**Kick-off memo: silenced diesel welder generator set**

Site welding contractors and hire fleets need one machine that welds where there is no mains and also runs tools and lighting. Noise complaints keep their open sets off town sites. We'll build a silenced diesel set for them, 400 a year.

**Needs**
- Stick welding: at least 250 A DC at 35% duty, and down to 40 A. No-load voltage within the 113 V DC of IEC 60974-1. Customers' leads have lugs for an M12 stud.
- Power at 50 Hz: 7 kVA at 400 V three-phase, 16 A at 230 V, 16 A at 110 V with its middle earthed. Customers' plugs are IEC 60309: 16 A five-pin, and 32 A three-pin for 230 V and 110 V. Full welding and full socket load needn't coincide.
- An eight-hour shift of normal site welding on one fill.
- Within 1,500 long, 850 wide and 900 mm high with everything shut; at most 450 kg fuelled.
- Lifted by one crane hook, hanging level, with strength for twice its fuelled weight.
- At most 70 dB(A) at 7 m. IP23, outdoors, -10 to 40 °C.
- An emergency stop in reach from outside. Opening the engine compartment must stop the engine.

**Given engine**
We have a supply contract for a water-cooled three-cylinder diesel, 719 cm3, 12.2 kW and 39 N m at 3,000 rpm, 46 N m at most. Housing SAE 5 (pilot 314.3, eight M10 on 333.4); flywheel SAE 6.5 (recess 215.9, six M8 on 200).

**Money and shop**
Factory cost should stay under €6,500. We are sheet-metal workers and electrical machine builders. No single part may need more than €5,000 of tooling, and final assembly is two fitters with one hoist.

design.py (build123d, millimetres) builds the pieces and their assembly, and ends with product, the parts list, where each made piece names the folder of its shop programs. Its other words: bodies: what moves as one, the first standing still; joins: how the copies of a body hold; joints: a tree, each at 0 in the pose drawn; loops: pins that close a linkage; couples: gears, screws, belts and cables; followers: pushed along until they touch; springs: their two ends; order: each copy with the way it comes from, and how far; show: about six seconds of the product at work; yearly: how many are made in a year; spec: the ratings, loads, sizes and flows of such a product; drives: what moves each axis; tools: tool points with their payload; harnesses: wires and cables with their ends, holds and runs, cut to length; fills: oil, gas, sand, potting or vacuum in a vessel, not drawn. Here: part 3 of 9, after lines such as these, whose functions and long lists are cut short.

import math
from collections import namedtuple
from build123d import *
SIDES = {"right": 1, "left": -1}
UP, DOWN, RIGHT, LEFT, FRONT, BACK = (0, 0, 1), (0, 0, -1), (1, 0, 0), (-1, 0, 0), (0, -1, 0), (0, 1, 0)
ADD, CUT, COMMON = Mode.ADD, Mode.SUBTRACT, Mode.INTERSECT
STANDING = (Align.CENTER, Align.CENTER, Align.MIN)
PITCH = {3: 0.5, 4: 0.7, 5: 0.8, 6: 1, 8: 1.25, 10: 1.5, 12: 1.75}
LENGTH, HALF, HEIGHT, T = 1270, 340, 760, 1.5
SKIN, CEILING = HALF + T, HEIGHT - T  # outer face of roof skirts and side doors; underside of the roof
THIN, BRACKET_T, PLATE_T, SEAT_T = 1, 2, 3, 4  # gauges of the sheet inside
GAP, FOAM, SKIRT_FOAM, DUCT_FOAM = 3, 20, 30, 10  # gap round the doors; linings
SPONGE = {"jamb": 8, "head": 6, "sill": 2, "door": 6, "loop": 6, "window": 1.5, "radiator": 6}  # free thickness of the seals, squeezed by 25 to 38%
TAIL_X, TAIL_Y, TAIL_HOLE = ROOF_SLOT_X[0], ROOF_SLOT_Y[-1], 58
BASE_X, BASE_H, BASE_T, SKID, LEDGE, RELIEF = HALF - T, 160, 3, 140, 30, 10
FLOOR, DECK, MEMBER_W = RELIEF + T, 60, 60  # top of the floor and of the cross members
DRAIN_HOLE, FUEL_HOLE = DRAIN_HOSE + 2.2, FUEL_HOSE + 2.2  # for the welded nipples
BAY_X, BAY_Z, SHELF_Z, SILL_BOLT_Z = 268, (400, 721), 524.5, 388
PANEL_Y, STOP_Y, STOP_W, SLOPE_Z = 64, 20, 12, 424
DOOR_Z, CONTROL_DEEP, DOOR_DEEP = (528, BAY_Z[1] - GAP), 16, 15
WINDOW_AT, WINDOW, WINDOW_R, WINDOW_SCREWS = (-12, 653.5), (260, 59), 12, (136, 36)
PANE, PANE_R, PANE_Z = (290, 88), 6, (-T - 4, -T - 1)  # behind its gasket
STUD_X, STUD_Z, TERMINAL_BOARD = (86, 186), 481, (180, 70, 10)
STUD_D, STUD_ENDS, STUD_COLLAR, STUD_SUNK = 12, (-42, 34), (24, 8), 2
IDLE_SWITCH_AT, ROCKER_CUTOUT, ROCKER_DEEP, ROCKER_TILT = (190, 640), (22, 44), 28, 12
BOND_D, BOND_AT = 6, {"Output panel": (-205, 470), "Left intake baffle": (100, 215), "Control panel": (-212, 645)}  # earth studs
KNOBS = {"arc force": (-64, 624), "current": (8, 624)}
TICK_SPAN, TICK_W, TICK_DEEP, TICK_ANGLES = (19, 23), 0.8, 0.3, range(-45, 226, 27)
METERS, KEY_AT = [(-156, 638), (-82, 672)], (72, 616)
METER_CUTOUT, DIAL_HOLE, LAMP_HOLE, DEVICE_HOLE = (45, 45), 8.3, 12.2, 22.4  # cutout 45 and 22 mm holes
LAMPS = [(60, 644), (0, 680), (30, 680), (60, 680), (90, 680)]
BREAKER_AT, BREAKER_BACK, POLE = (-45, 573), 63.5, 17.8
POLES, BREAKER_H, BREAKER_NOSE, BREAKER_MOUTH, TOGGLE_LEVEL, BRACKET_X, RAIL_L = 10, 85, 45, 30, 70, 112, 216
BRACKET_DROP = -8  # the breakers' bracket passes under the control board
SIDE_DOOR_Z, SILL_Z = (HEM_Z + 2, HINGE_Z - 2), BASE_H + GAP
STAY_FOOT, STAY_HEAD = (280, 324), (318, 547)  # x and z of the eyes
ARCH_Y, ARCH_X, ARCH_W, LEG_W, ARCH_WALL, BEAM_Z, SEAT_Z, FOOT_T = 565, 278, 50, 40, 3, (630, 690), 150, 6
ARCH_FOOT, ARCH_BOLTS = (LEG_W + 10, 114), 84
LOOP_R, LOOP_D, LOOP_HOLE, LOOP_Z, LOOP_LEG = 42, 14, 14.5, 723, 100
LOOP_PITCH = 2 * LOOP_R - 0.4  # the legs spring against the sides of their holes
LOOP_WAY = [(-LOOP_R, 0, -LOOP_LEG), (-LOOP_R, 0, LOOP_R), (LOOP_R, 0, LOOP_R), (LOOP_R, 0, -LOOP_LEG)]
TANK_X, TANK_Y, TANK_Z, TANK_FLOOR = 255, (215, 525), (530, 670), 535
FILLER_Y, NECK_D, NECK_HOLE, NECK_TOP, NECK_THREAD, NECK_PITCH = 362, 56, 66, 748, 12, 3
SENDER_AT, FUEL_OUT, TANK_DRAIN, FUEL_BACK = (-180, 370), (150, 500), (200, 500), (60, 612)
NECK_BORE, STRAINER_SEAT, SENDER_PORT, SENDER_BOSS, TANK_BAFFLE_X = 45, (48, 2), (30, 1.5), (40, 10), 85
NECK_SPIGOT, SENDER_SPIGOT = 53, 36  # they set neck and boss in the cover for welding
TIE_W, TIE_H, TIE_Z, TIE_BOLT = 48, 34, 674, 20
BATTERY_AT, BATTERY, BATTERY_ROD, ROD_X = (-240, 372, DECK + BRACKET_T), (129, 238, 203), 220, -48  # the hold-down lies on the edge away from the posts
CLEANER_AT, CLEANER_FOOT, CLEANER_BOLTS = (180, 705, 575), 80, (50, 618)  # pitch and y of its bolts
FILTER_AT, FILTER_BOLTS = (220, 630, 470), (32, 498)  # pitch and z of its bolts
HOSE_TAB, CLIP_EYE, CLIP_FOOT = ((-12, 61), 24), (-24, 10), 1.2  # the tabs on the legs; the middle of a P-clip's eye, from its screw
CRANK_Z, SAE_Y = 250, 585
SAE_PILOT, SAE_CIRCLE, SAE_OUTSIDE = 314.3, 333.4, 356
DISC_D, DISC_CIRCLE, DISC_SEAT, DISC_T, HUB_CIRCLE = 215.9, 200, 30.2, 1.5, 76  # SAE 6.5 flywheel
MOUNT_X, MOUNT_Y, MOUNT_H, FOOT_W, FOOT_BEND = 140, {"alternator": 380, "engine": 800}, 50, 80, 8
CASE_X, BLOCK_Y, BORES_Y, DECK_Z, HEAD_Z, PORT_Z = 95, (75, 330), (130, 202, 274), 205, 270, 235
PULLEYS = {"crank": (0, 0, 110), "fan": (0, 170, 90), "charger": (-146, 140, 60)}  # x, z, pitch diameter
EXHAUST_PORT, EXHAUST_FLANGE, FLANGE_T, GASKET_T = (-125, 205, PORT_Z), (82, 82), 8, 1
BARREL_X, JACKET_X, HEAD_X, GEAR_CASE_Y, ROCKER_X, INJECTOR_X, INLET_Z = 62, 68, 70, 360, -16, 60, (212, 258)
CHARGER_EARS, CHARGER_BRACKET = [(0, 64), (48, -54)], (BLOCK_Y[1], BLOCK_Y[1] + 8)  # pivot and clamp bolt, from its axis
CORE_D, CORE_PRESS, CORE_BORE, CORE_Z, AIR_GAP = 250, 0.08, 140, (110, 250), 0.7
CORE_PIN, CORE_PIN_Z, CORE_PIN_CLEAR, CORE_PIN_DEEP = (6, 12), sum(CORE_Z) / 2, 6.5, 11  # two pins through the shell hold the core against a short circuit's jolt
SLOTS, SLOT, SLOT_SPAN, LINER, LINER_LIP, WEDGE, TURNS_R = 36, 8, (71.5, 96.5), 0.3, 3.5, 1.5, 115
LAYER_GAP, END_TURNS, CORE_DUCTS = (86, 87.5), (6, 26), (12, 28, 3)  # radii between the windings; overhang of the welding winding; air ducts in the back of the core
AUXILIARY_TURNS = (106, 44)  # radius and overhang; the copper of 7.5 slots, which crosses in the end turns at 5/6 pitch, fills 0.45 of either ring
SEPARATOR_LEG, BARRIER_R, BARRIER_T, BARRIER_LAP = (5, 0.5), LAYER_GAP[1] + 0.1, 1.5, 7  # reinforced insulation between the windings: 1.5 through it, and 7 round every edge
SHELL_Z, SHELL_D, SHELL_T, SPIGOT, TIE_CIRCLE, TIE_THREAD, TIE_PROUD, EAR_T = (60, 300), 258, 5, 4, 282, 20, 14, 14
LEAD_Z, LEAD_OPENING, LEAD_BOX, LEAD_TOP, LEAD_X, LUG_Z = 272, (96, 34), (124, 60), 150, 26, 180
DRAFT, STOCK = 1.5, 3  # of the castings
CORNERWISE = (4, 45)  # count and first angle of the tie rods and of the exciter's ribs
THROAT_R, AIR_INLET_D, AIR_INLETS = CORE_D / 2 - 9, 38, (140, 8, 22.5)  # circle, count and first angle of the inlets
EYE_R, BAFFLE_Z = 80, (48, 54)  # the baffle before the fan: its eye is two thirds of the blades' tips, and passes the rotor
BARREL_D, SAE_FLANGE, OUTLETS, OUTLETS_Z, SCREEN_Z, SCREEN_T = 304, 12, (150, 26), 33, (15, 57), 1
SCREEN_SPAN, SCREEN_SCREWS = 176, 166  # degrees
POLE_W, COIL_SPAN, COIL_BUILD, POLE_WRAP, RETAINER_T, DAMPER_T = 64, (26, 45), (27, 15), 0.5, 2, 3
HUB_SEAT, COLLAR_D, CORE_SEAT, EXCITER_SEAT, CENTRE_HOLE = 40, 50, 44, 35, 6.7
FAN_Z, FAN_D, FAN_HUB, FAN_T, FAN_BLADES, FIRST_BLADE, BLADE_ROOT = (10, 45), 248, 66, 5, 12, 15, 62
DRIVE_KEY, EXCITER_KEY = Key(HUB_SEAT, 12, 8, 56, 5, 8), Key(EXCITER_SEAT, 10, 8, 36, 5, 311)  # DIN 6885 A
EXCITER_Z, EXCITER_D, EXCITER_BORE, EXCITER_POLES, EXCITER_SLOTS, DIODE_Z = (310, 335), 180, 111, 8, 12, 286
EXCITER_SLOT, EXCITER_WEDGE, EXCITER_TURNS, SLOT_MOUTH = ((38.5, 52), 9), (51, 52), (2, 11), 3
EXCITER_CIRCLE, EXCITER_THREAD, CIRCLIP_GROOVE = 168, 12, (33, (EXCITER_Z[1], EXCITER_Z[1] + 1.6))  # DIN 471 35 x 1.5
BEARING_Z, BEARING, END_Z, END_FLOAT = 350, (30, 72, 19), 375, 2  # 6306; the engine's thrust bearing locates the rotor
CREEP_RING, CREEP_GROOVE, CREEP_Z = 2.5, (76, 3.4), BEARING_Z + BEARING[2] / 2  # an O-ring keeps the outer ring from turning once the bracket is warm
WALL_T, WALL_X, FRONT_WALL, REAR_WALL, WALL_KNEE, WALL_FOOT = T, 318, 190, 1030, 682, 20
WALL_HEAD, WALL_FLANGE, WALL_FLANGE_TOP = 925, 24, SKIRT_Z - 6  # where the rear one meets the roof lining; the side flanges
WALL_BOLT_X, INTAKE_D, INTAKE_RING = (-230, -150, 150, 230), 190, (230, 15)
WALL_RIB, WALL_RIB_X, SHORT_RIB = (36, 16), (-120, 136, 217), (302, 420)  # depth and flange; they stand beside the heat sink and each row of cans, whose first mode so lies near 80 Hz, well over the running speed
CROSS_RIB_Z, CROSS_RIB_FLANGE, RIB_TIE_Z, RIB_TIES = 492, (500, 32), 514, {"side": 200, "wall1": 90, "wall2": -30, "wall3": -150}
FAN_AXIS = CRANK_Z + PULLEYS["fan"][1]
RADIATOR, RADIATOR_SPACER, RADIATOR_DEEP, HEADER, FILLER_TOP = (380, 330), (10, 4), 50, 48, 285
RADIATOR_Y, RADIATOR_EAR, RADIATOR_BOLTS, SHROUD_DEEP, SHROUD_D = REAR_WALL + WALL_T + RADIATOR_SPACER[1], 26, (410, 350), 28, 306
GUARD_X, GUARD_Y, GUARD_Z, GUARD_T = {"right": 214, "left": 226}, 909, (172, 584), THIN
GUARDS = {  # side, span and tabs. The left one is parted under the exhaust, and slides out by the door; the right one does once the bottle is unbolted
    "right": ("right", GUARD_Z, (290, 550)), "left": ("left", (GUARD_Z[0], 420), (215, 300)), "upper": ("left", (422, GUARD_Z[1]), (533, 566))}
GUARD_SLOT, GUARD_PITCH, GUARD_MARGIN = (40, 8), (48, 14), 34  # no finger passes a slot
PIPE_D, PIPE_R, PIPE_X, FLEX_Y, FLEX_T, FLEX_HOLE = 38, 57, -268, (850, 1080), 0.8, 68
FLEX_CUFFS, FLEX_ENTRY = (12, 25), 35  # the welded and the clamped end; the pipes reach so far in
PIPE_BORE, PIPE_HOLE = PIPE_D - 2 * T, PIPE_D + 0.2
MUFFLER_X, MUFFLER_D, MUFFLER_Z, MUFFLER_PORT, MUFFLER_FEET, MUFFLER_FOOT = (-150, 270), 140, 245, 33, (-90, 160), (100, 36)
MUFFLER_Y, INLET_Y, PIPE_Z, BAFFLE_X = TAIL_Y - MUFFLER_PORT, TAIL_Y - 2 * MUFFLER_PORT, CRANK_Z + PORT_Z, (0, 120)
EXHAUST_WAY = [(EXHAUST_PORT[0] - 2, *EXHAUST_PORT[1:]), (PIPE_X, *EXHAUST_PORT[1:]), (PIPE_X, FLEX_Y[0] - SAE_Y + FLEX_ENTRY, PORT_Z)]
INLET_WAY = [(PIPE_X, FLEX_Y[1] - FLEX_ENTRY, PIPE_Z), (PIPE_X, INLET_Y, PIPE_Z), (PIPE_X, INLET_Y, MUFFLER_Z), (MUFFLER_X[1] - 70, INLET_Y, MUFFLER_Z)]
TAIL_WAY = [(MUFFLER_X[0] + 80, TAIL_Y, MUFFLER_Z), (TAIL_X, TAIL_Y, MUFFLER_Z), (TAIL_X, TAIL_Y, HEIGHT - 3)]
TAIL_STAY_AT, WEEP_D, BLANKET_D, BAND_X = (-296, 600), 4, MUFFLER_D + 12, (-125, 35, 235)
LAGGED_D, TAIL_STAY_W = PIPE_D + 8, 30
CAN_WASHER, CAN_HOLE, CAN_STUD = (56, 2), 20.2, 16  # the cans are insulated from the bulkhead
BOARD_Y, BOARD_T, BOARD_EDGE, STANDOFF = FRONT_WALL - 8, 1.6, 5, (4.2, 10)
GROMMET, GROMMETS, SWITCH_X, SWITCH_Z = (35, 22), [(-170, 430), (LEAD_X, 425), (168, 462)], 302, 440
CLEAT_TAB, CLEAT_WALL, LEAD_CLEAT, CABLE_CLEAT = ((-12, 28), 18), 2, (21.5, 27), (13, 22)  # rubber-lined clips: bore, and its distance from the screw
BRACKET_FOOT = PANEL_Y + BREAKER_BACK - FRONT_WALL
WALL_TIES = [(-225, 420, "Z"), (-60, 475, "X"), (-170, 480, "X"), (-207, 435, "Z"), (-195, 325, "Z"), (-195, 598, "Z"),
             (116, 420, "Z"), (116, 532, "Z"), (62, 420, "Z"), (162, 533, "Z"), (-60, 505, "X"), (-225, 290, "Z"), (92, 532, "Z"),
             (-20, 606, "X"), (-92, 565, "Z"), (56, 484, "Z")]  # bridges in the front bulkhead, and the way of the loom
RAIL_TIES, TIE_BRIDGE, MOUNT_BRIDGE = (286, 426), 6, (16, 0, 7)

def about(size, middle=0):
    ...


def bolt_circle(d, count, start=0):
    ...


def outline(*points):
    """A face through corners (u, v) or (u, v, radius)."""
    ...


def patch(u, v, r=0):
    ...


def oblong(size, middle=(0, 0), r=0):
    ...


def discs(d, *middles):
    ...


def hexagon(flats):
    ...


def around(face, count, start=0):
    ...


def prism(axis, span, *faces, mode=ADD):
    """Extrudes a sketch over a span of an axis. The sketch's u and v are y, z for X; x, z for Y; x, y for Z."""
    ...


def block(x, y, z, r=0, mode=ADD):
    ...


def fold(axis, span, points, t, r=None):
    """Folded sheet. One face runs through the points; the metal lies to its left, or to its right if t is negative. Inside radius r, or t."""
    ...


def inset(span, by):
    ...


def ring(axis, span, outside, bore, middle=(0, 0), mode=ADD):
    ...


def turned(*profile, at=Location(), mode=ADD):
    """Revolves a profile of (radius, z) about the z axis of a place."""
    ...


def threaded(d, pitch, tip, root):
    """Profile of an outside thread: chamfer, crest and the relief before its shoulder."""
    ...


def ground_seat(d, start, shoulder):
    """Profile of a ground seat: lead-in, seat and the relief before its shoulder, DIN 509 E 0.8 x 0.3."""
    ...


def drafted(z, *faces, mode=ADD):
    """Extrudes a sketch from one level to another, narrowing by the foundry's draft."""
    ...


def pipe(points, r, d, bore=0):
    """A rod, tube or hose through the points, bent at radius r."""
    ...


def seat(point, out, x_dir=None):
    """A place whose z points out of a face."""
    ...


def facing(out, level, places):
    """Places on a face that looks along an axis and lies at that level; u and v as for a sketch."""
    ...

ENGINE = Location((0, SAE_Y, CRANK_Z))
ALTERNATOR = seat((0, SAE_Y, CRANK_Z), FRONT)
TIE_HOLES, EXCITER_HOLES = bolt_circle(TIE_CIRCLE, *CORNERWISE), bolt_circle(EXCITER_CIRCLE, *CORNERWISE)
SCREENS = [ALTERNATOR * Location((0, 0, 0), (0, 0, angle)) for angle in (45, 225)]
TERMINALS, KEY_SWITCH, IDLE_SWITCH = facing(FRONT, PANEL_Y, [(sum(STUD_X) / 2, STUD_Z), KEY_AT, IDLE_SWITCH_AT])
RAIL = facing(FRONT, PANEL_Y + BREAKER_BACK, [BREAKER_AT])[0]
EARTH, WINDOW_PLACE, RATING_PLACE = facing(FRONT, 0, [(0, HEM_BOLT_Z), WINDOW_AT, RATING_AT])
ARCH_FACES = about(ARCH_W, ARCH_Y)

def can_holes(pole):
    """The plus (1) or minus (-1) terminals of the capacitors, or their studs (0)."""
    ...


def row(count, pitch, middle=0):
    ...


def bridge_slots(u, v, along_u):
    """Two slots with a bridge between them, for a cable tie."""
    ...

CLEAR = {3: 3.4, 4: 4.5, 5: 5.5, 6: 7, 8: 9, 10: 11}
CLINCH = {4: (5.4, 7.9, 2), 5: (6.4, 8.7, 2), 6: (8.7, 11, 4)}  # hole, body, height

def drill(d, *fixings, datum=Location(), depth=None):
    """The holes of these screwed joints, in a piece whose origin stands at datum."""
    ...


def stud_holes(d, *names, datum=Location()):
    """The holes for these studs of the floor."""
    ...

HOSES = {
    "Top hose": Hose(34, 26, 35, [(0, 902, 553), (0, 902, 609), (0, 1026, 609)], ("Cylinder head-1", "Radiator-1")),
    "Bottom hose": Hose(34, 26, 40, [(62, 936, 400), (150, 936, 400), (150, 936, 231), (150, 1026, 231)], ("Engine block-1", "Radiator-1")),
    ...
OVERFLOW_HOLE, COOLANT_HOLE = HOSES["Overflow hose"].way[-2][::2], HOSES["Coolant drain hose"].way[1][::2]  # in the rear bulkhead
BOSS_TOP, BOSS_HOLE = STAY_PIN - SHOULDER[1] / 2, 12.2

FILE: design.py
def make_window_gasket():
    with BuildPart() as gasket:
        prism("Z", (-T - SPONGE["window"], -T), oblong(PANE, r=PANE_R) - oblong(WINDOW, r=WINDOW_R))
        drill(CLEAR[4], "window", datum=WINDOW_PLACE)
    return gasket.part


def make_window():
    with BuildPart() as pane:
        prism("Z", PANE_Z, oblong(PANE, r=PANE_R))
        drill(5, "window", datum=WINDOW_PLACE)
    return pane.part


def make_control_panel():
    ticks = [patch(TICK_SPAN, about(TICK_W)).rotate(Axis.Z, angle).translate(at) for at in KNOBS.values() for angle in TICK_ANGLES]
    with BuildPart() as panel:
        prism("Y", (0, T), patch(about(2 * (BAY_X - STOP_W - 2)), (DOOR_Z[0] + 4, BAY_Z[1] - STOP_W - 2), 3))
        prism("Y", (0, T), *[oblong(METER_CUTOUT, at) for at in METERS], oblong((POLES * POLE + 0.4, BREAKER_NOSE + 1), BREAKER_AT),
              *discs(DIAL_HOLE, *KNOBS.values()), *discs(LAMP_HOLE, *LAMPS), *discs(DEVICE_HOLE, KEY_AT), mode=CUT)
        prism("Y", (0, T), oblong(ROCKER_CUTOUT, IDLE_SWITCH_AT), *discs(BOND_D, BOND_AT["Control panel"]), mode=CUT)
        prism("Y", (0, TICK_DEEP), *ticks, mode=CUT)
        drill(CLEAR[5], "control panel", datum=Location((0, PANEL_Y, 0)))
    return panel.part


def make_breaker_bracket():  # stands on the bulkhead, so that the breakers are wired with the panel off
    half = [(BRACKET_X + 22, BRACKET_FOOT + T), (BRACKET_X, BRACKET_FOOT + T), (BRACKET_X, -2)]
    with BuildPart() as bracket:
        fold("Y", about(30, BRACKET_DROP), half + [(-x, z) for x, z in half[::-1]], T)
        drill(CLINCH[4][0], "rail", datum=RAIL)
        drill(CLEAR[5], "breaker bracket", datum=RAIL)
    return bracket.part


STUD_RECESS = (STUD_COLLAR[0] + 16, STUD_COLLAR[0] + 0.3)  # keeps the stud's hexagon from turning


def make_terminal_board():
    top = TERMINAL_BOARD[2]
    with BuildPart() as board:
        prism("Z", (0, top), oblong(TERMINAL_BOARD))
        with BuildSketch(Plane.XY.offset(top)), GridLocations(STUD_X[1] - STUD_X[0], 0, 2, 1):
            SlotOverall(*STUD_RECESS)
        extrude(amount=-STUD_SUNK, mode=CUT)
        with GridLocations(STUD_X[1] - STUD_X[0], 0, 2, 1):
            Hole((STUD_D + 0.5) / 2)
        drill(CLEAR[4], "terminal board", datum=TERMINALS)
    return board.part


def stud_end(tip, root):
    """Thread and collar face, with the chamfer of the hexagon."""
    r = STUD_COLLAR[0] / 2
    return [*threaded(STUD_D, PITCH[STUD_D], tip, root), (r - 0.5, root), (r + 2.5, root + math.copysign(1.5, root - tip))]


def make_welding_stud():  # stud M12 at both ends, for lugs with a 13 hole
    (flats, high), (inner, outer) = STUD_COLLAR, STUD_ENDS
    with BuildPart() as stud:
        turned((0, inner), *stud_end(inner, 0), *stud_end(outer, high)[::-1], (0, outer))
        prism("Z", STUD_ENDS, hexagon(flats), mode=COMMON)
    return stud.part



def box_section(size):
    return oblong(size, r=2 * ARCH_WALL) - oblong((size[0] - 2 * ARCH_WALL, size[1] - 2 * ARCH_WALL), r=ARCH_WALL)


def make_arch_beam():
    with BuildPart() as beam:
        prism("X", about(2 * ARCH_X + TIE_W), box_section((ARCH_W, BEAM_Z[1] - BEAM_Z[0])))
        with GridLocations(LOOP_PITCH, 0, 2, 1):
            Hole(LOOP_HOLE / 2)
    return beam.part


def make_arch_leg():
    with BuildPart() as leg:
        prism("Z", (FOOT_T, BEAM_Z[0] - SEAT_Z), box_section((LEG_W, ARCH_W)))
        prism("Y", about(ARCH_W), *discs(BOSS_HOLE, (STAY_FOOT[0] - ARCH_X, STAY_FOOT[1] - SEAT_Z)), mode=CUT)  # stay boss on one side, vent on the other
    return leg.part


def make_arch_foot():
    with BuildPart() as foot:
        prism("Z", (0, FOOT_T), oblong(ARCH_FOOT, r=4))
        drill(CLEAR[10], "right arch foot", datum=Location((ARCH_X, ARCH_Y, SEAT_Z)))
    return foot.part


def make_lifting_loop():
    with BuildPart() as loop:
        pipe(LOOP_WAY, LOOP_R, LOOP_D)
    return loop.part


def tie_channel(length):
    """A channel from a bulkhead, to which its end tab is bolted, to the arch."""
    with BuildPart() as channel:
        fold("Y", (4, length), [(-TIE_W / 2, -TIE_H), (-TIE_W / 2, 0), (TIE_W / 2, 0), (TIE_W / 2, -TIE_H)], -BRACKET_T)
        fold("X", about(TIE_W - 8), [(0, -TIE_H), (0, 0), (20, 0)], -BRACKET_T)
        prism("Y", (0, BRACKET_T), *discs(CLINCH[6][0], (0, -TIE_BOLT)), mode=CUT)
    return channel.part


def make_tank_rail():
    with BuildPart() as rail:
        add(tie_channel(ARCH_FACES[0] - FRONT_WALL - WALL_T))
        drill(CLINCH[6][0], "right tank", datum=Location((ARCH_X, FRONT_WALL + WALL_T, TANK_Z[0])))
        prism("X", about(TIE_W), *[slot for y in RAIL_TIES for slot in bridge_slots(y - FRONT_WALL - WALL_T, -TIE_BOLT, True)], mode=CUT)
    return rail.part


def make_radiator_stay():
    return tie_channel(REAR_WALL - ARCH_FACES[1])


def make_cleaner_bracket():
    reach = (-15, 68)  # from the middle of the beam
    with BuildPart() as bracket:
        block(about(CLEANER_FOOT), reach, (-PLATE_T, 0), 4)
        drill(CLINCH[6][0], "air cleaner", datum=Location((CLEANER_AT[0], ARCH_Y, BEAM_Z[0])))
    return bracket.part


def make_filter_bracket():
    across, up = (-30, 62), (8, 44)  # from the filter's head
    with BuildPart() as bracket:
        prism("Y", (0, PLATE_T), patch(across, up, 4))
        drill(CLINCH[6][0], "fuel filter", datum=Location((FILTER_AT[0], ARCH_FACES[1], FILTER_AT[2])))
    return bracket.part


def make_hose_tab():
    with BuildPart() as tab:
        block(HOSE_TAB[0], about(HOSE_TAB[1]), (-PLATE_T, 0), 4)
        Hole(CLINCH[6][0] / 2)
    return tab.part


def make_tank_cover():
    half = [(ARCH_X + 16, TANK_Z[0] + T), (TANK_X, TANK_Z[0] + T), (TANK_X, TANK_Z[1])]
    with BuildPart() as cover:
        fold("Y", inset(TANK_Y, -3), half + [(-x, z) for x, z in half[::-1]], T)
        prism("Z", (TANK_Z[1] - T, TANK_Z[1]), *discs(NECK_SPIGOT + 0.2, (0, FILLER_Y)), *discs(SENDER_SPIGOT + 0.2, SENDER_AT), mode=CUT)
        drill(CLEAR[6], "right tank", "left tank")
    return cover.part


def make_tank_trough():
    wide, top = about(2 * (TANK_X - T)), TANK_Z[1] - T
    with BuildPart() as trough:
        fold("X", wide, [(TANK_Y[0], top), (TANK_Y[0], TANK_FLOOR), (TANK_Y[1], TANK_FLOOR), (TANK_Y[1], top)], T)
        prism("Y", TANK_Y, patch(wide, (TANK_Z[0], top), T), mode=COMMON)  # corners follow the cover's bends
        prism("Z", (TANK_FLOOR, TANK_FLOOR + T), *discs(FUEL_HOLE, FUEL_OUT), *discs(DRAIN_HOLE, TANK_DRAIN), mode=CUT)
        prism("Y", (TANK_Y[1] - T, TANK_Y[1]), *discs(FUEL_HOLE, FUEL_BACK), mode=CUT)
    return trough.part


def neck_profile():
    r, top = NECK_D / 2, NECK_TOP - TANK_Z[1]
    shoulder = top - NECK_THREAD - 4 * NECK_PITCH
    return [*threaded(NECK_D, NECK_PITCH, top, shoulder), (r - 1, shoulder), (r, shoulder - 2), (r, 0), (NECK_SPIGOT / 2, 0), (NECK_SPIGOT / 2, -T)]


def strainer_seat():
    (d, deep), top = STRAINER_SEAT, NECK_TOP - TANK_Z[1]
    return [(d / 2, top), (d / 2, top - deep, 0.4), (NECK_BORE / 2, top - deep)]


def make_filler_neck():
    with BuildPart() as neck:
        turned(*strainer_seat()[::-1], *neck_profile(), (NECK_BORE / 2, -T))
    return neck.part


def boss_profile():
    r, top = SENDER_BOSS[0] / 2, SENDER_BOSS[1]
    return [(r - 0.5, top), (r, top - 0.5), (r, 0), (SENDER_SPIGOT / 2, 0), (SENDER_SPIGOT / 2, -T)]


def make_sender_boss():
    with BuildPart() as boss:
        turned((SENDER_PORT[0] / 2, SENDER_BOSS[1]), *boss_profile(), (SENDER_PORT[0] / 2, -T))
    return boss.part


def make_tank_baffle():  # against surge; fuel passes under it and air over it
    y, span, tab, hole, pitch = (TANK_Y[1] - TANK_Y[0]) / 2 - T, (10, 110), 20, 30, 75
    with BuildPart() as baffle:
        fold("Z", span, [(tab, -y), (0, -y), (0, y), (tab, y)], -THIN)
        prism("X", (0, THIN), *discs(hole, *[(u, sum(span) / 2) for u in row(3, pitch)]), mode=CUT)
    return baffle.part


# Bulkheads, guards and exhaust

def bulkhead(y, way, head):
    """A wall on a foot flange, narrow between the rails of the base, with side flanges that point along y by way."""
    with BuildPart() as wall:
        fold("X", about(2 * (BASE_X - LEDGE - 2)), [(y + 2 * WALL_FOOT - 4, DECK), (y, DECK), *head], -WALL_T)
        face = y + WALL_T * (way < 0)
        fold("Z", (SILL_Z, WALL_FLANGE_TOP), [(-WALL_X, face + WALL_FLANGE * way), (-WALL_X, face), (WALL_X, face), (WALL_X, face + WALL_FLANGE * way)], way * WALL_T)
    return wall.part


def make_front_bulkhead():
    top = CEILING - FOAM - WALL_T
    with BuildPart() as wall:
        add(bulkhead(FRONT_WALL, -1, [(FRONT_WALL, top), (FRONT_WALL - 22, top)]))
        prism("Y", (FRONT_WALL, FRONT_WALL + WALL_T), *discs(INTAKE_D, (0, CRANK_Z)), *discs(GROMMET[0], *GROMMETS), mode=CUT)
        drill(CLEAR[6], "front bulkhead", "right tank rail", "left tank rail")
        drill(CLINCH[6][0], "heat sink", "front earths", "rear earths", "control box")
        drill(CLINCH[5][0], "relays", "breaker bracket")
        drill(CLINCH[4][0], "door switches", "strip")
        prism("Y", (FRONT_WALL, FRONT_WALL + WALL_T), *[slot for x, z, way in WALL_TIES for slot in bridge_slots(x, z, way == "X")], mode=CUT)
        drill(STANDOFF[0], "boards", depth=STANDOFF[1] + 2)
        prism("Y", (FRONT_WALL, FRONT_WALL + WALL_T), *discs(CAN_HOLE, *can_holes(0)), mode=CUT)
    return wall.part


def wall_rib(top):
    """An angle, stitch welded on edge to the back of the front bulkhead and to its foot."""
    (deep, flange), snipe = WALL_RIB, 4
    with BuildPart() as rib:
        fold("Z", (0, top - DECK - WALL_T), [(0, 0), (0, deep), (-flange, deep)], BRACKET_T)
        prism("X", (-BRACKET_T, 0), outline((0, 0), (snipe, 0), (0, snipe)), mode=CUT)
    return rib.part


def make_wall_rib():
    return wall_rib(CROSS_RIB_Z)


def make_short_wall_rib():  # ends under the door switch
    return wall_rib(SHORT_RIB[1])


def make_cross_rib():  # leads the heads of the ribs to the tank rails, and carries the engine's loom
    deep, (long, flange) = WALL_RIB[0], CROSS_RIB_FLANGE
    with BuildPart() as rib:
        fold("X", about(long), [(0, 0), (deep, 0), (deep, flange)], BRACKET_T)
        block(about(2 * ARCH_X + TIE_W), (0, deep - 3 * BRACKET_T), (0, BRACKET_T))
        prism("Y", (deep - BRACKET_T, deep), *[slot for x in RIB_TIES.values() for slot in bridge_slots(x, RIB_TIE_Z - CROSS_RIB_Z, True)], mode=CUT)
    return rib.part

def cleat_tab():
    """Welded on edge; it carries a cable clip."""
    with BuildPart() as tab:
        (tip, root), (near, far) = CLEAT_TAB[0], about(CLEAT_TAB[1])
        prism("Z", (-PLATE_T, 0), outline((tip, near, 4), (root, near), (root, far), (tip, far, 4)))
        Hole(CLINCH[6][0] / 2)
    return tab.part


def make_wall_tab():
    return cleat_tab()


def make_stator_tab():
    return cleat_tab()


def make_intake_ring():
    with BuildPart() as seal:
        ring("Z", (0, INTAKE_RING[1]), INTAKE_RING[0], INTAKE_D)
    return seal.part


def radiator_openings():
    return [oblong((RADIATOR[0] - 16, RADIATOR[1] - 16), (0, FAN_AXIS), 8), *discs(36, *[HOSES[name].way[-1][::2] for name in ("Top hose", "Bottom hose")])]


def make_rear_bulkhead():
    with BuildPart() as wall:  # its head leans forward, so that all the roof slots serve the muffler bay
        add(bulkhead(REAR_WALL, 1, [(REAR_WALL, WALL_KNEE), (WALL_HEAD, CEILING - FOAM - WALL_T)]))
        prism("Y", (REAR_WALL, REAR_WALL + WALL_T), *radiator_openings(), *discs(FLEX_HOLE, (PIPE_X, PIPE_Z)), *discs(GROMMET[0], OVERFLOW_HOLE, COOLANT_HOLE), mode=CUT)
        drill(CLEAR[6], "rear bulkhead", "right radiator stay", "left radiator stay")
        drill(CLINCH[6][0], "radiator", "guards", "bottle", "tailpipe")
    return wall.part


def make_radiator_pad():  # the radiator's bolts clamp through spacers in it
    span, rim = (REAR_WALL + WALL_T, REAR_WALL + WALL_T + SPONGE["radiator"]), 2
    with BuildPart() as pad:
        prism("Y", span, oblong((RADIATOR[0] + 2 * (RADIATOR_EAR + rim), RADIATOR[1] + 2 * (HEADER + rim)), (0, FAN_AXIS), 6))
        prism("Y", span, *radiator_openings(), mode=CUT)
        drill(RADIATOR_SPACER[0], "radiator")
    return pad.part


def make_fan_shroud():
    x, z, deep = RADIATOR[0] / 2, RADIATOR[1] / 2, SHROUD_DEEP
    with BuildPart() as shroud:
        fold("Z", about(2 * z - 4 * T), [(-x, 0), (-x, -deep), (x, -deep), (x, 0)], T)
        fold("X", about(2 * x - 4 * T), [(0, -z), (-deep, -z), (-deep, z), (0, z)], -T)
        prism("Y", (-deep, T - deep), *discs(SHROUD_D), mode=CUT)
    return shroud.part


def belt_guard(name, engine):
    """Part of a slotted box round belt and fan. engine: the edge of its front wall, from the crank axis outward and up."""
    side, span, tabs = GUARDS[name]
    s, x, t, (low, high) = SIDES[side], GUARD_X[side], GUARD_T, GUARD_Z
    opening = outline(*[(s * u, CRANK_Z + v, *corner) for u, v, *corner in [(0, engine[0][1]), *engine, (0, engine[-1][1])][::s]])
    rows, steps = range(span[0] + 24, span[1] - 16, GUARD_PITCH[1]), [GUARD_MARGIN + GUARD_PITCH[0] * k for k in range(4)]
    columns = [s * (x - step) for step in steps]
    front = [at for at in [(u, z) for u in columns for z in rows] if oblong(GUARD_SLOT, at).distance_to(opening) > 6]
    with BuildPart() as guard:
        fold("Z", inset(GUARD_Z, 2 * t), [(s, GUARD_Y), (s * x, GUARD_Y), (s * x, REAR_WALL - 4 * t)], s * t)
        fold("X", (s, s * (x - 2 * t)), [(REAR_WALL - 4 * t, low), (GUARD_Y, low), (GUARD_Y, high), (REAR_WALL - 4 * t, high)], -t)
        block(about(RADIATOR[0] + 8), (REAR_WALL - SHROUD_DEEP - 2, REAR_WALL + 4), (high - t, high), 2, mode=CUT)  # clears the shroud
        for z in tabs:
            fold("Z", about(30, z), [(s * x, REAR_WALL - 20), (s * x, REAR_WALL - t), (s * (x + 26), REAR_WALL - t)], s * t)
        prism("Y", (GUARD_Y, GUARD_Y + 18), opening, mode=CUT)
        prism("Y", (GUARD_Y, GUARD_Y + t), *[oblong(GUARD_SLOT, at) for at in front], mode=CUT)
        prism("X", about(2 * x), *[oblong(GUARD_SLOT, (GUARD_Y + y, z)) for y in steps[:2] for z in rows], mode=CUT)
        prism("Z", GUARD_Z, *[oblong(GUARD_SLOT, (u, GUARD_Y + y)) for u in columns for y in range(32, 80, GUARD_PITCH[1])], mode=CUT)
        drill(CLEAR[6], "guards")
        block(about(2 * WALL_X), (GUARD_Y, REAR_WALL), span, mode=COMMON)
    return guard.part


GUARD_PLAY = 8  # the engine rocks on its mounts
PAST_CASE, PAST_BARREL, PAST_HEAD, UNDER_CASE = CASE_X + GUARD_PLAY, BARREL_X + GUARD_PLAY, HEAD_X + GUARD_PLAY, -72
OVER_HEAD = [(PAST_HEAD, HEAD_Z + GUARD_PLAY), (27, HEAD_Z + GUARD_PLAY), (27, 340)]


def make_right_belt_guard():
    return belt_guard("right", [(PAST_CASE, UNDER_CASE), (PAST_CASE, 68), (PAST_BARREL, 103), (PAST_BARREL, DECK_Z - 12), (PAST_HEAD, DECK_Z - 4), *OVER_HEAD])


def round_charger():
    """The left edge: round the charging alternator over its whole swing, and round its two bolts."""
    (x, z, _), r, swing = PULLEYS["charger"], 58, 10
    low, high = z - CHARGER_EARS[0][1] - 14, z - CHARGER_EARS[1][1] + 20
    return [(PAST_CASE, UNDER_CASE), (PAST_CASE, low), (14 - x, low, 8), (r + swing - x, z - r + 14, 30), (r + swing - x, z + r - 14, 30), (-x, high, 8), (PAST_HEAD, high), *OVER_HEAD]


def make_left_belt_guard():
    return belt_guard("left", round_charger())


def make_upper_belt_guard():
    return belt_guard("upper", round_charger())


def make_muffler_shell():
    with BuildPart() as shell:
        ring("Z", (0, MUFFLER_X[1] - MUFFLER_X[0]), MUFFLER_D, MUFFLER_D - 2 * T)
    return shell.part


def make_muffler_blanket():  # keeps the muffler's heat off the rear panel and the radiator
    with BuildPart() as blanket:
        ring("X", inset(MUFFLER_X, 5), BLANKET_D, MUFFLER_D)
        for x in MUFFLER_FEET:
            block((x, x + PLATE_T), about(MUFFLER_FOOT[0]), (-BLANKET_D, 0), mode=CUT)  # slit round the foot
    return blanket.part


def make_blanket_band():
    with BuildPart() as band:
        ring("Z", about(8), BLANKET_D + 0.6, BLANKET_D)
        block(about(12), (BLANKET_D / 2, BLANKET_D / 2 + 4), about(9), 1)  # ball lock
    return band.part


def muffler_disc(*holes):
    with BuildPart() as disc:
        Cylinder(MUFFLER_D / 2 - T - 0.05, BRACKET_T, align=STANDING)
        prism("Z", (0, BRACKET_T), *holes, mode=CUT)
    return disc.part


def weep_hole():  # lets rain and condensate out
    return discs(WEEP_D, (0, 2 * WEEP_D - MUFFLER_D / 2))[0]


def make_muffler_head():
    return muffler_disc(*discs(PIPE_HOLE, (-MUFFLER_PORT, 0), (MUFFLER_PORT, 0)))


def make_muffler_baffle():
    hole, pitch, field_x = 10, 18, 22
    return muffler_disc(weep_hole(), *discs(PIPE_HOLE, (-MUFFLER_PORT, 0)), *discs(hole, *[(x, y) for x in row(3, pitch, field_x) for y in row(5, pitch)]))


def make_muffler_end():
    return muffler_disc(weep_hole())


def make_muffler_foot():
    (wide, toe), axis, horns = MUFFLER_FOOT, MUFFLER_Z - FLOOR, 54  # the saddle's horns end so far under the axis
    with BuildPart() as foot:
        fold("Y", about(wide), [(0, axis - horns), (0, 0), (toe, 0)], PLATE_T)
        prism("X", (0, PLATE_T), *discs(MUFFLER_D, (0, axis)), mode=CUT)
        stud_holes(CLEAR[6], "muffler", datum=Location((MUFFLER_FEET[0], MUFFLER_Y, FLOOR)))
    return foot.part


def make_muffler_inlet():
    with BuildPart() as tube:
        pipe(INLET_WAY, PIPE_R, PIPE_D, PIPE_BORE)
    return tube.part


def make_tailpipe():
    with BuildPart() as tube:
        pipe(TAIL_WAY, PIPE_R, PIPE_D, PIPE_BORE)
    return tube.part


def make_tailpipe_stay():  # steadies the upright pipe against the bulkhead
    (x, z), y, flank = TAIL_STAY_AT, REAR_WALL + WALL_T, TAIL_X - PIPE_D / 2
    with BuildPart() as stay:
        fold("Z", about(TAIL_STAY_W, z), [(x - 12, y), (flank, y), (flank, TAIL_Y + 12)], PLATE_T)
        drill(CLEAR[6], "tailpipe")
    return stay.part


def make_exhaust_pipe():
    with BuildPart() as tube:
        pipe(EXHAUST_WAY, PIPE_R, PIPE_D, PIPE_BORE)
    return tube.part


def make_exhaust_wrap():
    (x, *port), bend, (_, y, z) = EXHAUST_WAY
    with BuildPart() as wrap:
        pipe([(x - 32, *port), bend, (PIPE_X, y - FLEX_ENTRY - 2, z)], PIPE_R, LAGGED_D, PIPE_D)
    return wrap.part


def make_inlet_wrap():
    with BuildPart() as wrap:
        pipe([(PIPE_X, FLEX_Y[1] + 1, PIPE_Z), *INLET_WAY[1:3], (MUFFLER_X[0] - 5, INLET_Y, MUFFLER_Z)], PIPE_R, LAGGED_D, PIPE_D)
    return wrap.part


def make_tailpipe_wrap():
    with BuildPart() as wrap:
        pipe([(MUFFLER_X[0] - 5, TAIL_Y, MUFFLER_Z), TAIL_WAY[1], (TAIL_X, TAIL_Y, CEILING - 10)], PIPE_R, LAGGED_D, PIPE_D)
        block((TAIL_X - LAGGED_D, TAIL_X - PIPE_D / 2 + 2), about(LAGGED_D, TAIL_Y), about(TAIL_STAY_W + 4, TAIL_STAY_AT[1]), mode=CUT)  # parted round the stay
    return wrap.part


def make_pad_shield():  # stands between the exhaust bellows and the radiator's pad
    x, foot, blade, high = -RADIATOR[0] / 2 - RADIATOR_EAR - 5, 12, 45, 80
    with BuildPart() as shield:
        fold("Z", about(high), [(x - foot, 0), (x, 0), (x, blade)], THIN)
    return shield.part


def make_exhaust_flange():
    with BuildPart() as flange:
        prism("X", (-FLANGE_T, 0), oblong(EXHAUST_FLANGE, r=12) - discs(PIPE_HOLE))
        drill(CLEAR[8], "exhaust flange", datum=ENGINE * Location(EXHAUST_PORT))
    return flange.part


def make_exhaust_gasket():
    with BuildPart() as gasket:
        prism("X", (0, GASKET_T), oblong(EXHAUST_FLANGE, r=12) - discs(PIPE_D))
        drill(CLEAR[8], "exhaust flange", datum=ENGINE * Location(EXHAUST_PORT))
    return gasket.part


def make_engine_foot():
    top, low, toe = -5, DECK + MOUNT_H - CRANK_Z, MOUNT_X + 28
    with BuildPart() as foot:
        fold("Y", about(FOOT_W), [(CASE_X, top), (CASE_X, low), (toe, low)], FOOT_T, FOOT_BEND)
        drill(CLEAR[10], "engine feet", "mounts", datum=Location((0, MOUNT_Y["engine"], CRANK_Z)))
    return foot.part


def make_battery_clamp():  # its lip hooks over the edge of the lid, so that it can't slip toward the posts
    long, heel, toe, lip = BATTERY[1] + 36, -BATTERY[0] / 2, ROD_X + 12, 14
    with BuildPart() as bar:
        fold("Y", about(long), [(heel, -lip), (heel, 0), (toe, 0)], BRACKET_T)
        drill(CLEAR[6], "battery rods", datum=Location(BATTERY_AT) * Location((0, 0, BATTERY[2])))
    return bar.part


# Alternator: two poles, brushless, one bearing

def keyway_top(key):
    return key.seat / 2 - key.sunk + key.h + 0.3


def keyway(key, z):
    block((0, keyway_top(key)), about(key.w), z, mode=CUT)


SPIGOT_R, PILOT_R = (CORE_D - 0.06) / 2, (SAE_PILOT - 0.1) / 2  # SAE 5 adaptor
ADAPTOR_TURNED = [(PILOT_R - 1, -SPIGOT), (PILOT_R, 1 - SPIGOT), (PILOT_R, 0), (SAE_OUTSIDE / 2, 0), (SAE_OUTSIDE / 2, SAE_FLANGE - 1), (SAE_OUTSIDE / 2 - 1, SAE_FLANGE),
                  (BARREL_D / 2 + 2, SAE_FLANGE), (BARREL_D / 2, SAE_FLANGE + 2), (BARREL_D / 2, SHELL_Z[0] - 1), (BARREL_D / 2 - 1, SHELL_Z[0]),
                  (SPIGOT_R, SHELL_Z[0]), (SPIGOT_R, SHELL_Z[0] + SPIGOT - 1), (SPIGOT_R - 1, SHELL_Z[0] + SPIGOT)]


def adaptor_core(span):
    """The fan's chamber between two levels, less the baffle and the bosses of the tie rods, with its four air outlets."""
    ceiling, mouth_r, wall_r, boss_h = SHELL_Z[0] - 9, 145.5, 144, 21
    with BuildPart() as room:
        turned((0, span[0]), (mouth_r, span[0]), (mouth_r, -SPIGOT - STOCK), (wall_r, ceiling, 4), (FAN_D / 2 + 1, ceiling), (FAN_D / 2 - 4, BAFFLE_Z[0], 3),
               (EYE_R, BAFFLE_Z[0], 2), (EYE_R, BAFFLE_Z[1], 3), (THROAT_R - 0.5, BAFFLE_Z[1], 4), (THROAT_R, SHELL_Z[0] + SPIGOT + STOCK), (THROAT_R, span[1]), (0, span[1]))
        for at in TIE_HOLES:
            turned((0, ceiling - boss_h), (10, ceiling - boss_h, 4), (11, SHELL_Z[0]), (0, SHELL_Z[0]), at=Location(at), mode=CUT)
            fillet(room.edges(Select.NEW), 3)
        for axis in "XY":
            prism(axis, about(SAE_OUTSIDE), oblong(OUTLETS, (0, OUTLETS_Z), 8))
        prism("Z", span, *discs(SAE_CIRCLE), mode=COMMON)
    return room.part


def blind_thread(d, places, depth, point=118):
    """Tapped holes down from these places, drilled three pitches deeper."""
    core, drilled = round(d - PITCH[d] + 0.01, 1) / 2, depth + 3 * PITCH[d]
    for at in places:
        turned((0, 0), (d / 2, 0), (d / 2, -depth), (core, -depth), (core, -drilled), (0, -drilled - core / math.tan(math.radians(point / 2))), at=at, mode=CUT)


def make_adaptor():
    with BuildPart() as adaptor:
        turned((0, -SPIGOT), *ADAPTOR_TURNED, (0, SHELL_Z[0] + SPIGOT))
        add(adaptor_core((-10, SHELL_Z[0] + 10)), mode=CUT)
        blind_thread(8, facing(UP, SHELL_Z[0], TIE_HOLES), TIE_THREAD)
        drill(CLEAR[10], "adaptor", datum=ALTERNATOR)
        drill(5, "screens", datum=ALTERNATOR, depth=12)
    return adaptor.part


SCREEN_SLOT, SCREEN_SLOTS = (6, OUTLETS[1]), [middle + 3.5 * k for middle in (-45, 45) for k in range(-8, 9)]


def make_fan_screen():
    with BuildPart() as screen:
        with BuildSketch(Plane.XZ.rotated((0, 0, -SCREEN_SPAN / 2))):
            add(patch((BARREL_D / 2, BARREL_D / 2 + SCREEN_T), SCREEN_Z))
        revolve(revolution_arc=SCREEN_SPAN)
        with BuildSketch(*[Plane.YZ.rotated((0, 0, angle)).offset(BARREL_D / 2) for angle in SCREEN_SLOTS]), Locations((0, OUTLETS_Z)):
            SlotOverall(*SCREEN_SLOT[::-1], rotation=90)
        extrude(amount=2 * SCREEN_T, both=True, mode=CUT)
        drill(CLEAR[5], "screens", datum=SCREENS[0], depth=2 * SCREEN_T)
    return screen.part


def shell_seat(mouth, shoulder):
    """Profile of a bored end of the shell, with its lead-in."""
    return [(CORE_D / 2 + 0.6, mouth), (CORE_D / 2, mouth + math.copysign(1, shoulder - mouth)), (CORE_D / 2, shoulder), (SHELL_D / 2 - SHELL_T, shoulder)]


SHELL_BORE = shell_seat(SHELL_Z[0], SHELL_Z[0] + 2 * SPIGOT) + shell_seat(SHELL_Z[1], CORE_Z[0])[::-1]  # the core is pressed against the shoulder


def make_stator_shell():
    with BuildPart() as shell:
        turned((SHELL_D / 2, SHELL_Z[0]), *SHELL_BORE, (SHELL_D / 2, SHELL_Z[1]))
        for r in (SHELL_D / 2 - 20, SHELL_D / 2):  # cut flat and then rolled, so its sides point to the axis
            with BuildSketch(Plane.XZ.offset(-r)):
                add(oblong((2 * r * math.tan(LEAD_OPENING[0] / (SHELL_D - SHELL_T)), LEAD_OPENING[1]), (0, LEAD_Z), 4))
        loft(ruled=True, mode=CUT)
        prism("X", about(SAE_OUTSIDE), *discs(CORE_PIN_CLEAR, (0, CORE_PIN_Z)), mode=CUT)
    return shell.part


def make_lead_box():
    x, (near, far), low = LEAD_BOX[0] / 2, about(LEAD_BOX[1], LEAD_Z - SPIGOT), math.sqrt((SHELL_D / 2) ** 2 - (LEAD_BOX[0] / 2 - WALL_T) ** 2)
    with BuildPart() as box:
        fold("X", about(2 * x - 4 * WALL_T), [(low, near), (LEAD_TOP, near), (LEAD_TOP, far), (low, far)], WALL_T)
        prism("Z", SHELL_Z, *discs(SHELL_D), mode=CUT)
        fold("Z", inset((near, far), 2 * WALL_T), [(-x, low), (-x, LEAD_TOP), (x, LEAD_TOP), (x, low)], -WALL_T)
        prism("Y", (LEAD_TOP - WALL_T, LEAD_TOP), *discs(GROMMET[0], *[(x, LEAD_Z - SPIGOT) for x in about(2 * LEAD_X)]), mode=CUT)
    return box.part


def make_sling_lug():
    r, root, crown, high, eye = SHELL_D / 2, 34, 20, 44, 22
    with BuildPart() as lug:
        prism("Z", about(FOOT_T, LUG_Z), outline((-root, r - 10), (root, r - 10), (crown, r + high, crown), (-crown, r + high, crown)) - discs(SHELL_D) - discs(eye, (0, r + high / 2)))
    return lug.part


def make_alternator_foot():
    low, (near, far) = DECK + MOUNT_H - CRANK_Z, about(FOOT_W, SAE_Y - MOUNT_Y["alternator"])
    long, saddle, relief = 2 * MOUNT_X + 46, low + 35, (70, 40)
    with BuildPart() as foot:
        fold("X", about(long), [(saddle, near), (low, near), (low, far), (saddle, far)], -FOOT_T, FOOT_BEND)
        prism("Z", SHELL_Z, *discs(SHELL_D), mode=CUT)
        prism("Y", (low, 0), *[oblong(relief, (0, z), 4) for z in (near, far)], mode=CUT)  # where the saddle meets the bends
        drill(CLEAR[10], "mounts", datum=ALTERNATOR)
    return foot.part


def stator_stack(stock=0):
    with BuildPart() as core:
        with BuildSketch(Plane.XY.offset(CORE_Z[0])):
            Circle((CORE_D + CORE_PRESS) / 2 + stock)
            Circle(CORE_BORE / 2, mode=CUT)
            with PolarLocations(sum(SLOT_SPAN) / 2, SLOTS):
                Rectangle(SLOT_SPAN[1] - SLOT_SPAN[0], SLOT, mode=CUT)
            with PolarLocations(CORE_BORE / 2, SLOTS):
                Rectangle(4, SLOT_MOUTH, mode=CUT)
            with PolarLocations(CORE_D / 2, CORE_DUCTS[0], 15):
                Rectangle(2 * CORE_DUCTS[2], CORE_DUCTS[1], mode=CUT)
        extrude(amount=CORE_Z[1] - CORE_Z[0])
    return core.part


def make_stator_core():
    r = CORE_PIN[0] / 2
    with BuildPart() as core:
        add(stator_stack())
        for s in SIDES.values():
            turned((0, 1), (r, 1), (r, -CORE_PIN_DEEP), (0, -CORE_PIN_DEEP - 0.6 * r), at=seat((s * CORE_D / 2, 0, CORE_PIN_Z), (s, 0, 0)), mode=CUT)
    return core.part


def make_core_pin():
    with BuildPart() as pin:  # its ridges are drawn pressed flat
        turned(*shank(*CORE_PIN), (5.25, 0), (5.25, 3.6, 3.4), (0, 3.6))
    return pin.part


def liner(z, mouth, floor, wide):
    """Lines a slot from its floor to the wedge, under which both edges are folded in."""
    half = [(mouth, LINER_LIP - wide / 2), (mouth, -wide / 2), (floor, -wide / 2)]
    with BuildPart() as paper:
        fold("Z", z, half + [(r, -y) for r, y in half[::-1]], math.copysign(LINER, floor - mouth))
    return paper.part


def make_slot_liner():
    return liner(inset(CORE_Z, -4), SLOT_SPAN[0] + WEDGE, SLOT_SPAN[1], SLOT)


def make_slot_wedge():
    with BuildPart() as wedge:
        block((SLOT_SPAN[0], SLOT_SPAN[0] + WEDGE), about(SLOT - 0.1), inset(CORE_Z, -4))
    return wedge.part


def separator_section():
    """A channel whose legs lap the liner beside the auxiliary coil."""
    (leg, t), wide = SEPARATOR_LEG, SLOT - 2 * LINER
    return patch((LAYER_GAP[0] - leg, LAYER_GAP[1]), about(wide)) - patch((LAYER_GAP[0] - leg, LAYER_GAP[0]), about(wide - 2 * t))


SEPARATOR_Z = inset(CORE_Z, -END_TURNS[0] - BARRIER_LAP)


def make_slot_separator():
    with BuildPart() as channel:
        prism("Z", SEPARATOR_Z, separator_section())
    return channel.part


def make_phase_barrier():  # layers of glass tape between the end turns of the two windings, lapped over the ends of the separators
    r, t, (low, high) = BARRIER_R, BARRIER_T, END_TURNS
    with BuildPart() as barrier:
        turned((r, low), (r + t, low), (r + t, high), (TURNS_R - 2, high), (TURNS_R - 2, high + t), (r, high + t))
    return barrier.part


def slot_winding(side, overhang):
    """The coil sides of this section in every slot, and their end turns: a profile of radius and distance from the core."""
    with BuildPart() as winding:
        prism("Z", inset(CORE_Z, -overhang[0][1]), *around(side, SLOTS))
        turned(*[(r, CORE_Z[0] - z, *corner) for r, z, *corner in overhang])
        turned(*[(r, CORE_Z[1] + z, *corner) for r, z, *corner in overhang])
    return winding.part


def make_welding_winding():  # star, 12 turns a phase, 50 V
    r, (low, high) = BARRIER_R + BARRIER_T, END_TURNS
    side = patch((LAYER_GAP[1], SLOT_SPAN[1] - LINER), about(SLOT - 2 * LINER), LINER)
    return slot_winding(side, [(r, low), (TURNS_R, low, 4), (TURNS_R, high, 4), (r, high)])


def make_auxiliary_winding():
    """Star, 96 turns a phase, 400 V, with a 48 V tap for the regulator; L3 is of thicker wire, for 20 A at 230 V.
    The slots of L1 and L2 also hold 56 turns for 55-0-55 V, whose middle is joined to the earthed star point."""
    inner, r, outer = SLOT_SPAN[0] + WEDGE + LINER, BARRIER_R, AUXILIARY_TURNS[0]
    low, high, end = END_TURNS[0] + BARRIER_LAP, END_TURNS[1] + BARRIER_T, AUXILIARY_TURNS[1]
    side = patch((inner, LAYER_GAP[0]), about(SLOT - 2 * LINER), LINER) - separator_section()
    return slot_winding(side, [(inner, low), (r, low), (r, high), (outer, high, 3), (outer, end, 3), (inner, end, 8)])


BRACKET_RIM = [(SPIGOT_R - 1, SHELL_Z[1] - SPIGOT), (SPIGOT_R, SHELL_Z[1] - SPIGOT + 1), (SPIGOT_R, SHELL_Z[1], 0.4)]
EXCITER_NEST = [(EXCITER_D / 2 + 1, EXCITER_Z[0] - 2), (EXCITER_D / 2, EXCITER_Z[0] + 2), (EXCITER_D / 2, EXCITER_Z[1])]
BEARING_NEST = [(BEARING[1] / 2 + 1, BEARING_Z - 2), (BEARING[1] / 2 + 0.01, BEARING_Z + 0.5), (BEARING[1] / 2 + 0.01, BEARING_Z + BEARING[2] + END_FLOAT, 0.4)]  # H7: the outer ring slides
BRACKET_GRIP, BRACKET_EARS = [(44, END_Z + 6), (45, END_Z + 5), (45, END_Z + 0.5, 0.4)], [(132.5, SHELL_Z[1] + EAR_T + 3), (132.5, SHELL_Z[1] + EAR_T, 0.4)]
BRACKET_PARTING = SHELL_Z[1] - STOCK
BRACKET_DOME = [(SPIGOT_R + STOCK - 0.2, BRACKET_PARTING - SPIGOT), (SPIGOT_R + STOCK, BRACKET_PARTING, 2), (132, BRACKET_PARTING), (131.5, BRACKET_PARTING + 19, 6), (105, BEARING_Z + 2, 10),
                (104.5, END_Z, 8), (48.2, END_Z, 2.5), (48, END_Z + 8), (0, END_Z + 8)]


def end_bracket_casting():
    rim, floor, bore = BRACKET_PARTING, END_Z - 7, BEARING[1] / 2 - STOCK
    rib = outline((EXCITER_D / 2 - STOCK + 0.5, EXCITER_Z[0] - 1), (122, EXCITER_Z[0] - 1), (122, rim + 21), (101, BEARING_Z), (101, END_Z - 2), (77, END_Z - 2), (78, EXCITER_Z[1] - STOCK), (EXCITER_D / 2 - STOCK, EXCITER_Z[1] - STOCK))
    with BuildPart() as web:
        prism("Y", about(20), rib)
        prism("X", (70, 125), outline((-6, rim), (6, rim), (8, END_Z), (-8, END_Z)), mode=COMMON)
    with BuildPart() as casting:
        turned((117, rim - SPIGOT), *BRACKET_DOME, (0, END_Z - 2), (bore - 0.5, END_Z - 2, 3), (bore, BEARING_Z - 1), (45, BEARING_Z - 1, 2), (45.5, floor, 4),
               (97.5, floor, 4), (98, BEARING_Z - 1, 10), (116.3, rim + 26, 8))
        with PolarLocations(0, *CORNERWISE):  # ribs that carry the exciter
            add(web.part)
        fillet(casting.edges(Select.NEW), 3)
        ear = outline((120, -26), (TIE_CIRCLE / 2 + 14, -10, 12), (TIE_CIRCLE / 2 + 14, 10, 12), (120, 26))
        drafted((rim, SHELL_Z[1] + EAR_T + 1.5), *around(ear, 4, 45))
        drafted((END_Z, floor), *discs(AIR_INLET_D, *bolt_circle(*AIR_INLETS)), mode=CUT)
    return casting.part


def turn_away(profile, r, z):
    """Takes off what lies between a profile, a radius and a level."""
    turned((profile[0][0], z), *profile, (r, profile[-1][1]), (r, z), mode=CUT)


def make_end_bracket():
    with BuildPart() as bracket:
        add(end_bracket_casting())
        prism("Z", (BRACKET_RIM[0][1], BRACKET_GRIP[0][1]), *discs(SAE_OUTSIDE), mode=COMMON)
        turn_away(BRACKET_GRIP, 60, END_Z + 10)
        turn_away(BRACKET_EARS, SAE_OUTSIDE / 2, END_Z)
        turn_away(BRACKET_RIM, SAE_OUTSIDE / 2, DIODE_Z)
        turn_away(EXCITER_NEST, 60, DIODE_Z)
        turn_away(BEARING_NEST, 0, DIODE_Z)
        prism("Z", about(CREEP_GROOVE[1], CREEP_Z), *discs(CREEP_GROOVE[0]), mode=CUT)
        prism("Z", (SHELL_Z[1], END_Z), *discs(CLEAR[8], *TIE_HOLES), mode=CUT)
        blind_thread(5, facing(DOWN, EXCITER_Z[1], EXCITER_HOLES), EXCITER_THREAD)
    return bracket.part


SHAFT_SEATS = {"hub": (HUB_SEAT + 0.04, -DISC_SEAT, FAN_Z[1]), "bearing": (BEARING[0] + 0.01, BEARING_Z + BEARING[2], BEARING_Z),  # k5
               "exciter": (EXCITER_SEAT - 0.04, BEARING_Z, DIODE_Z), "core": (CORE_SEAT + 0.06, DIODE_Z, CORE_Z[0] - DAMPER_T)}
DRIVE_END = [*ground_seat(*SHAFT_SEATS["hub"]), (COLLAR_D / 2 - 0.5, FAN_Z[1]), (COLLAR_D / 2, FAN_Z[1] + 0.5)]
FREE_END = [*[p for name in ("bearing", "exciter", "core") for p in ground_seat(*SHAFT_SEATS[name])], (COLLAR_D / 2 - 0.5, CORE_Z[0] - DAMPER_T), (COLLAR_D / 2, CORE_Z[0] - DAMPER_T - 0.5)]


def key_body(key, mode=ADD):
    with BuildSketch(Plane.YZ.offset(key.seat / 2 - key.sunk)) as sketch, Locations((0, key.z)):
        SlotOverall(key.long, key.w, rotation=90)
    extrude(sketch.sketch, amount=key.h, mode=mode)


def make_rotor_shaft():
    low, high, cone = DRIVE_END[0][1], FREE_END[0][1], CENTRE_HOLE / 2 / math.tan(math.radians(30))
    with BuildPart() as shaft:
        turned((0, low + cone), (CENTRE_HOLE / 2, low), *DRIVE_END, *FREE_END[::-1], (CENTRE_HOLE / 2, high), (0, high - cone))
        ring("Z", CIRCLIP_GROOVE[1], COLLAR_D, CIRCLIP_GROOVE[0], mode=CUT)
        key_body(DRIVE_KEY, CUT)
        key_body(EXCITER_KEY, CUT)
    return shaft.part


def make_shaft_key(key):
    with BuildPart() as part:
        key_body(key)
    return part.part


def make_circlip():
    d, (z, _) = CIRCLIP_GROOVE
    with BuildPart() as clip:
        prism("Z", (z, z + 1.5), discs(d + 6, (-0.9, 0))[0] + oblong((8, 14), (d / 2 + 1.6, 0), 2) - discs(d) - patch((0, d), about(2)) - discs(2.5, *[(d / 2 + 2.6, y) for y in about(8)]))
    return clip.part
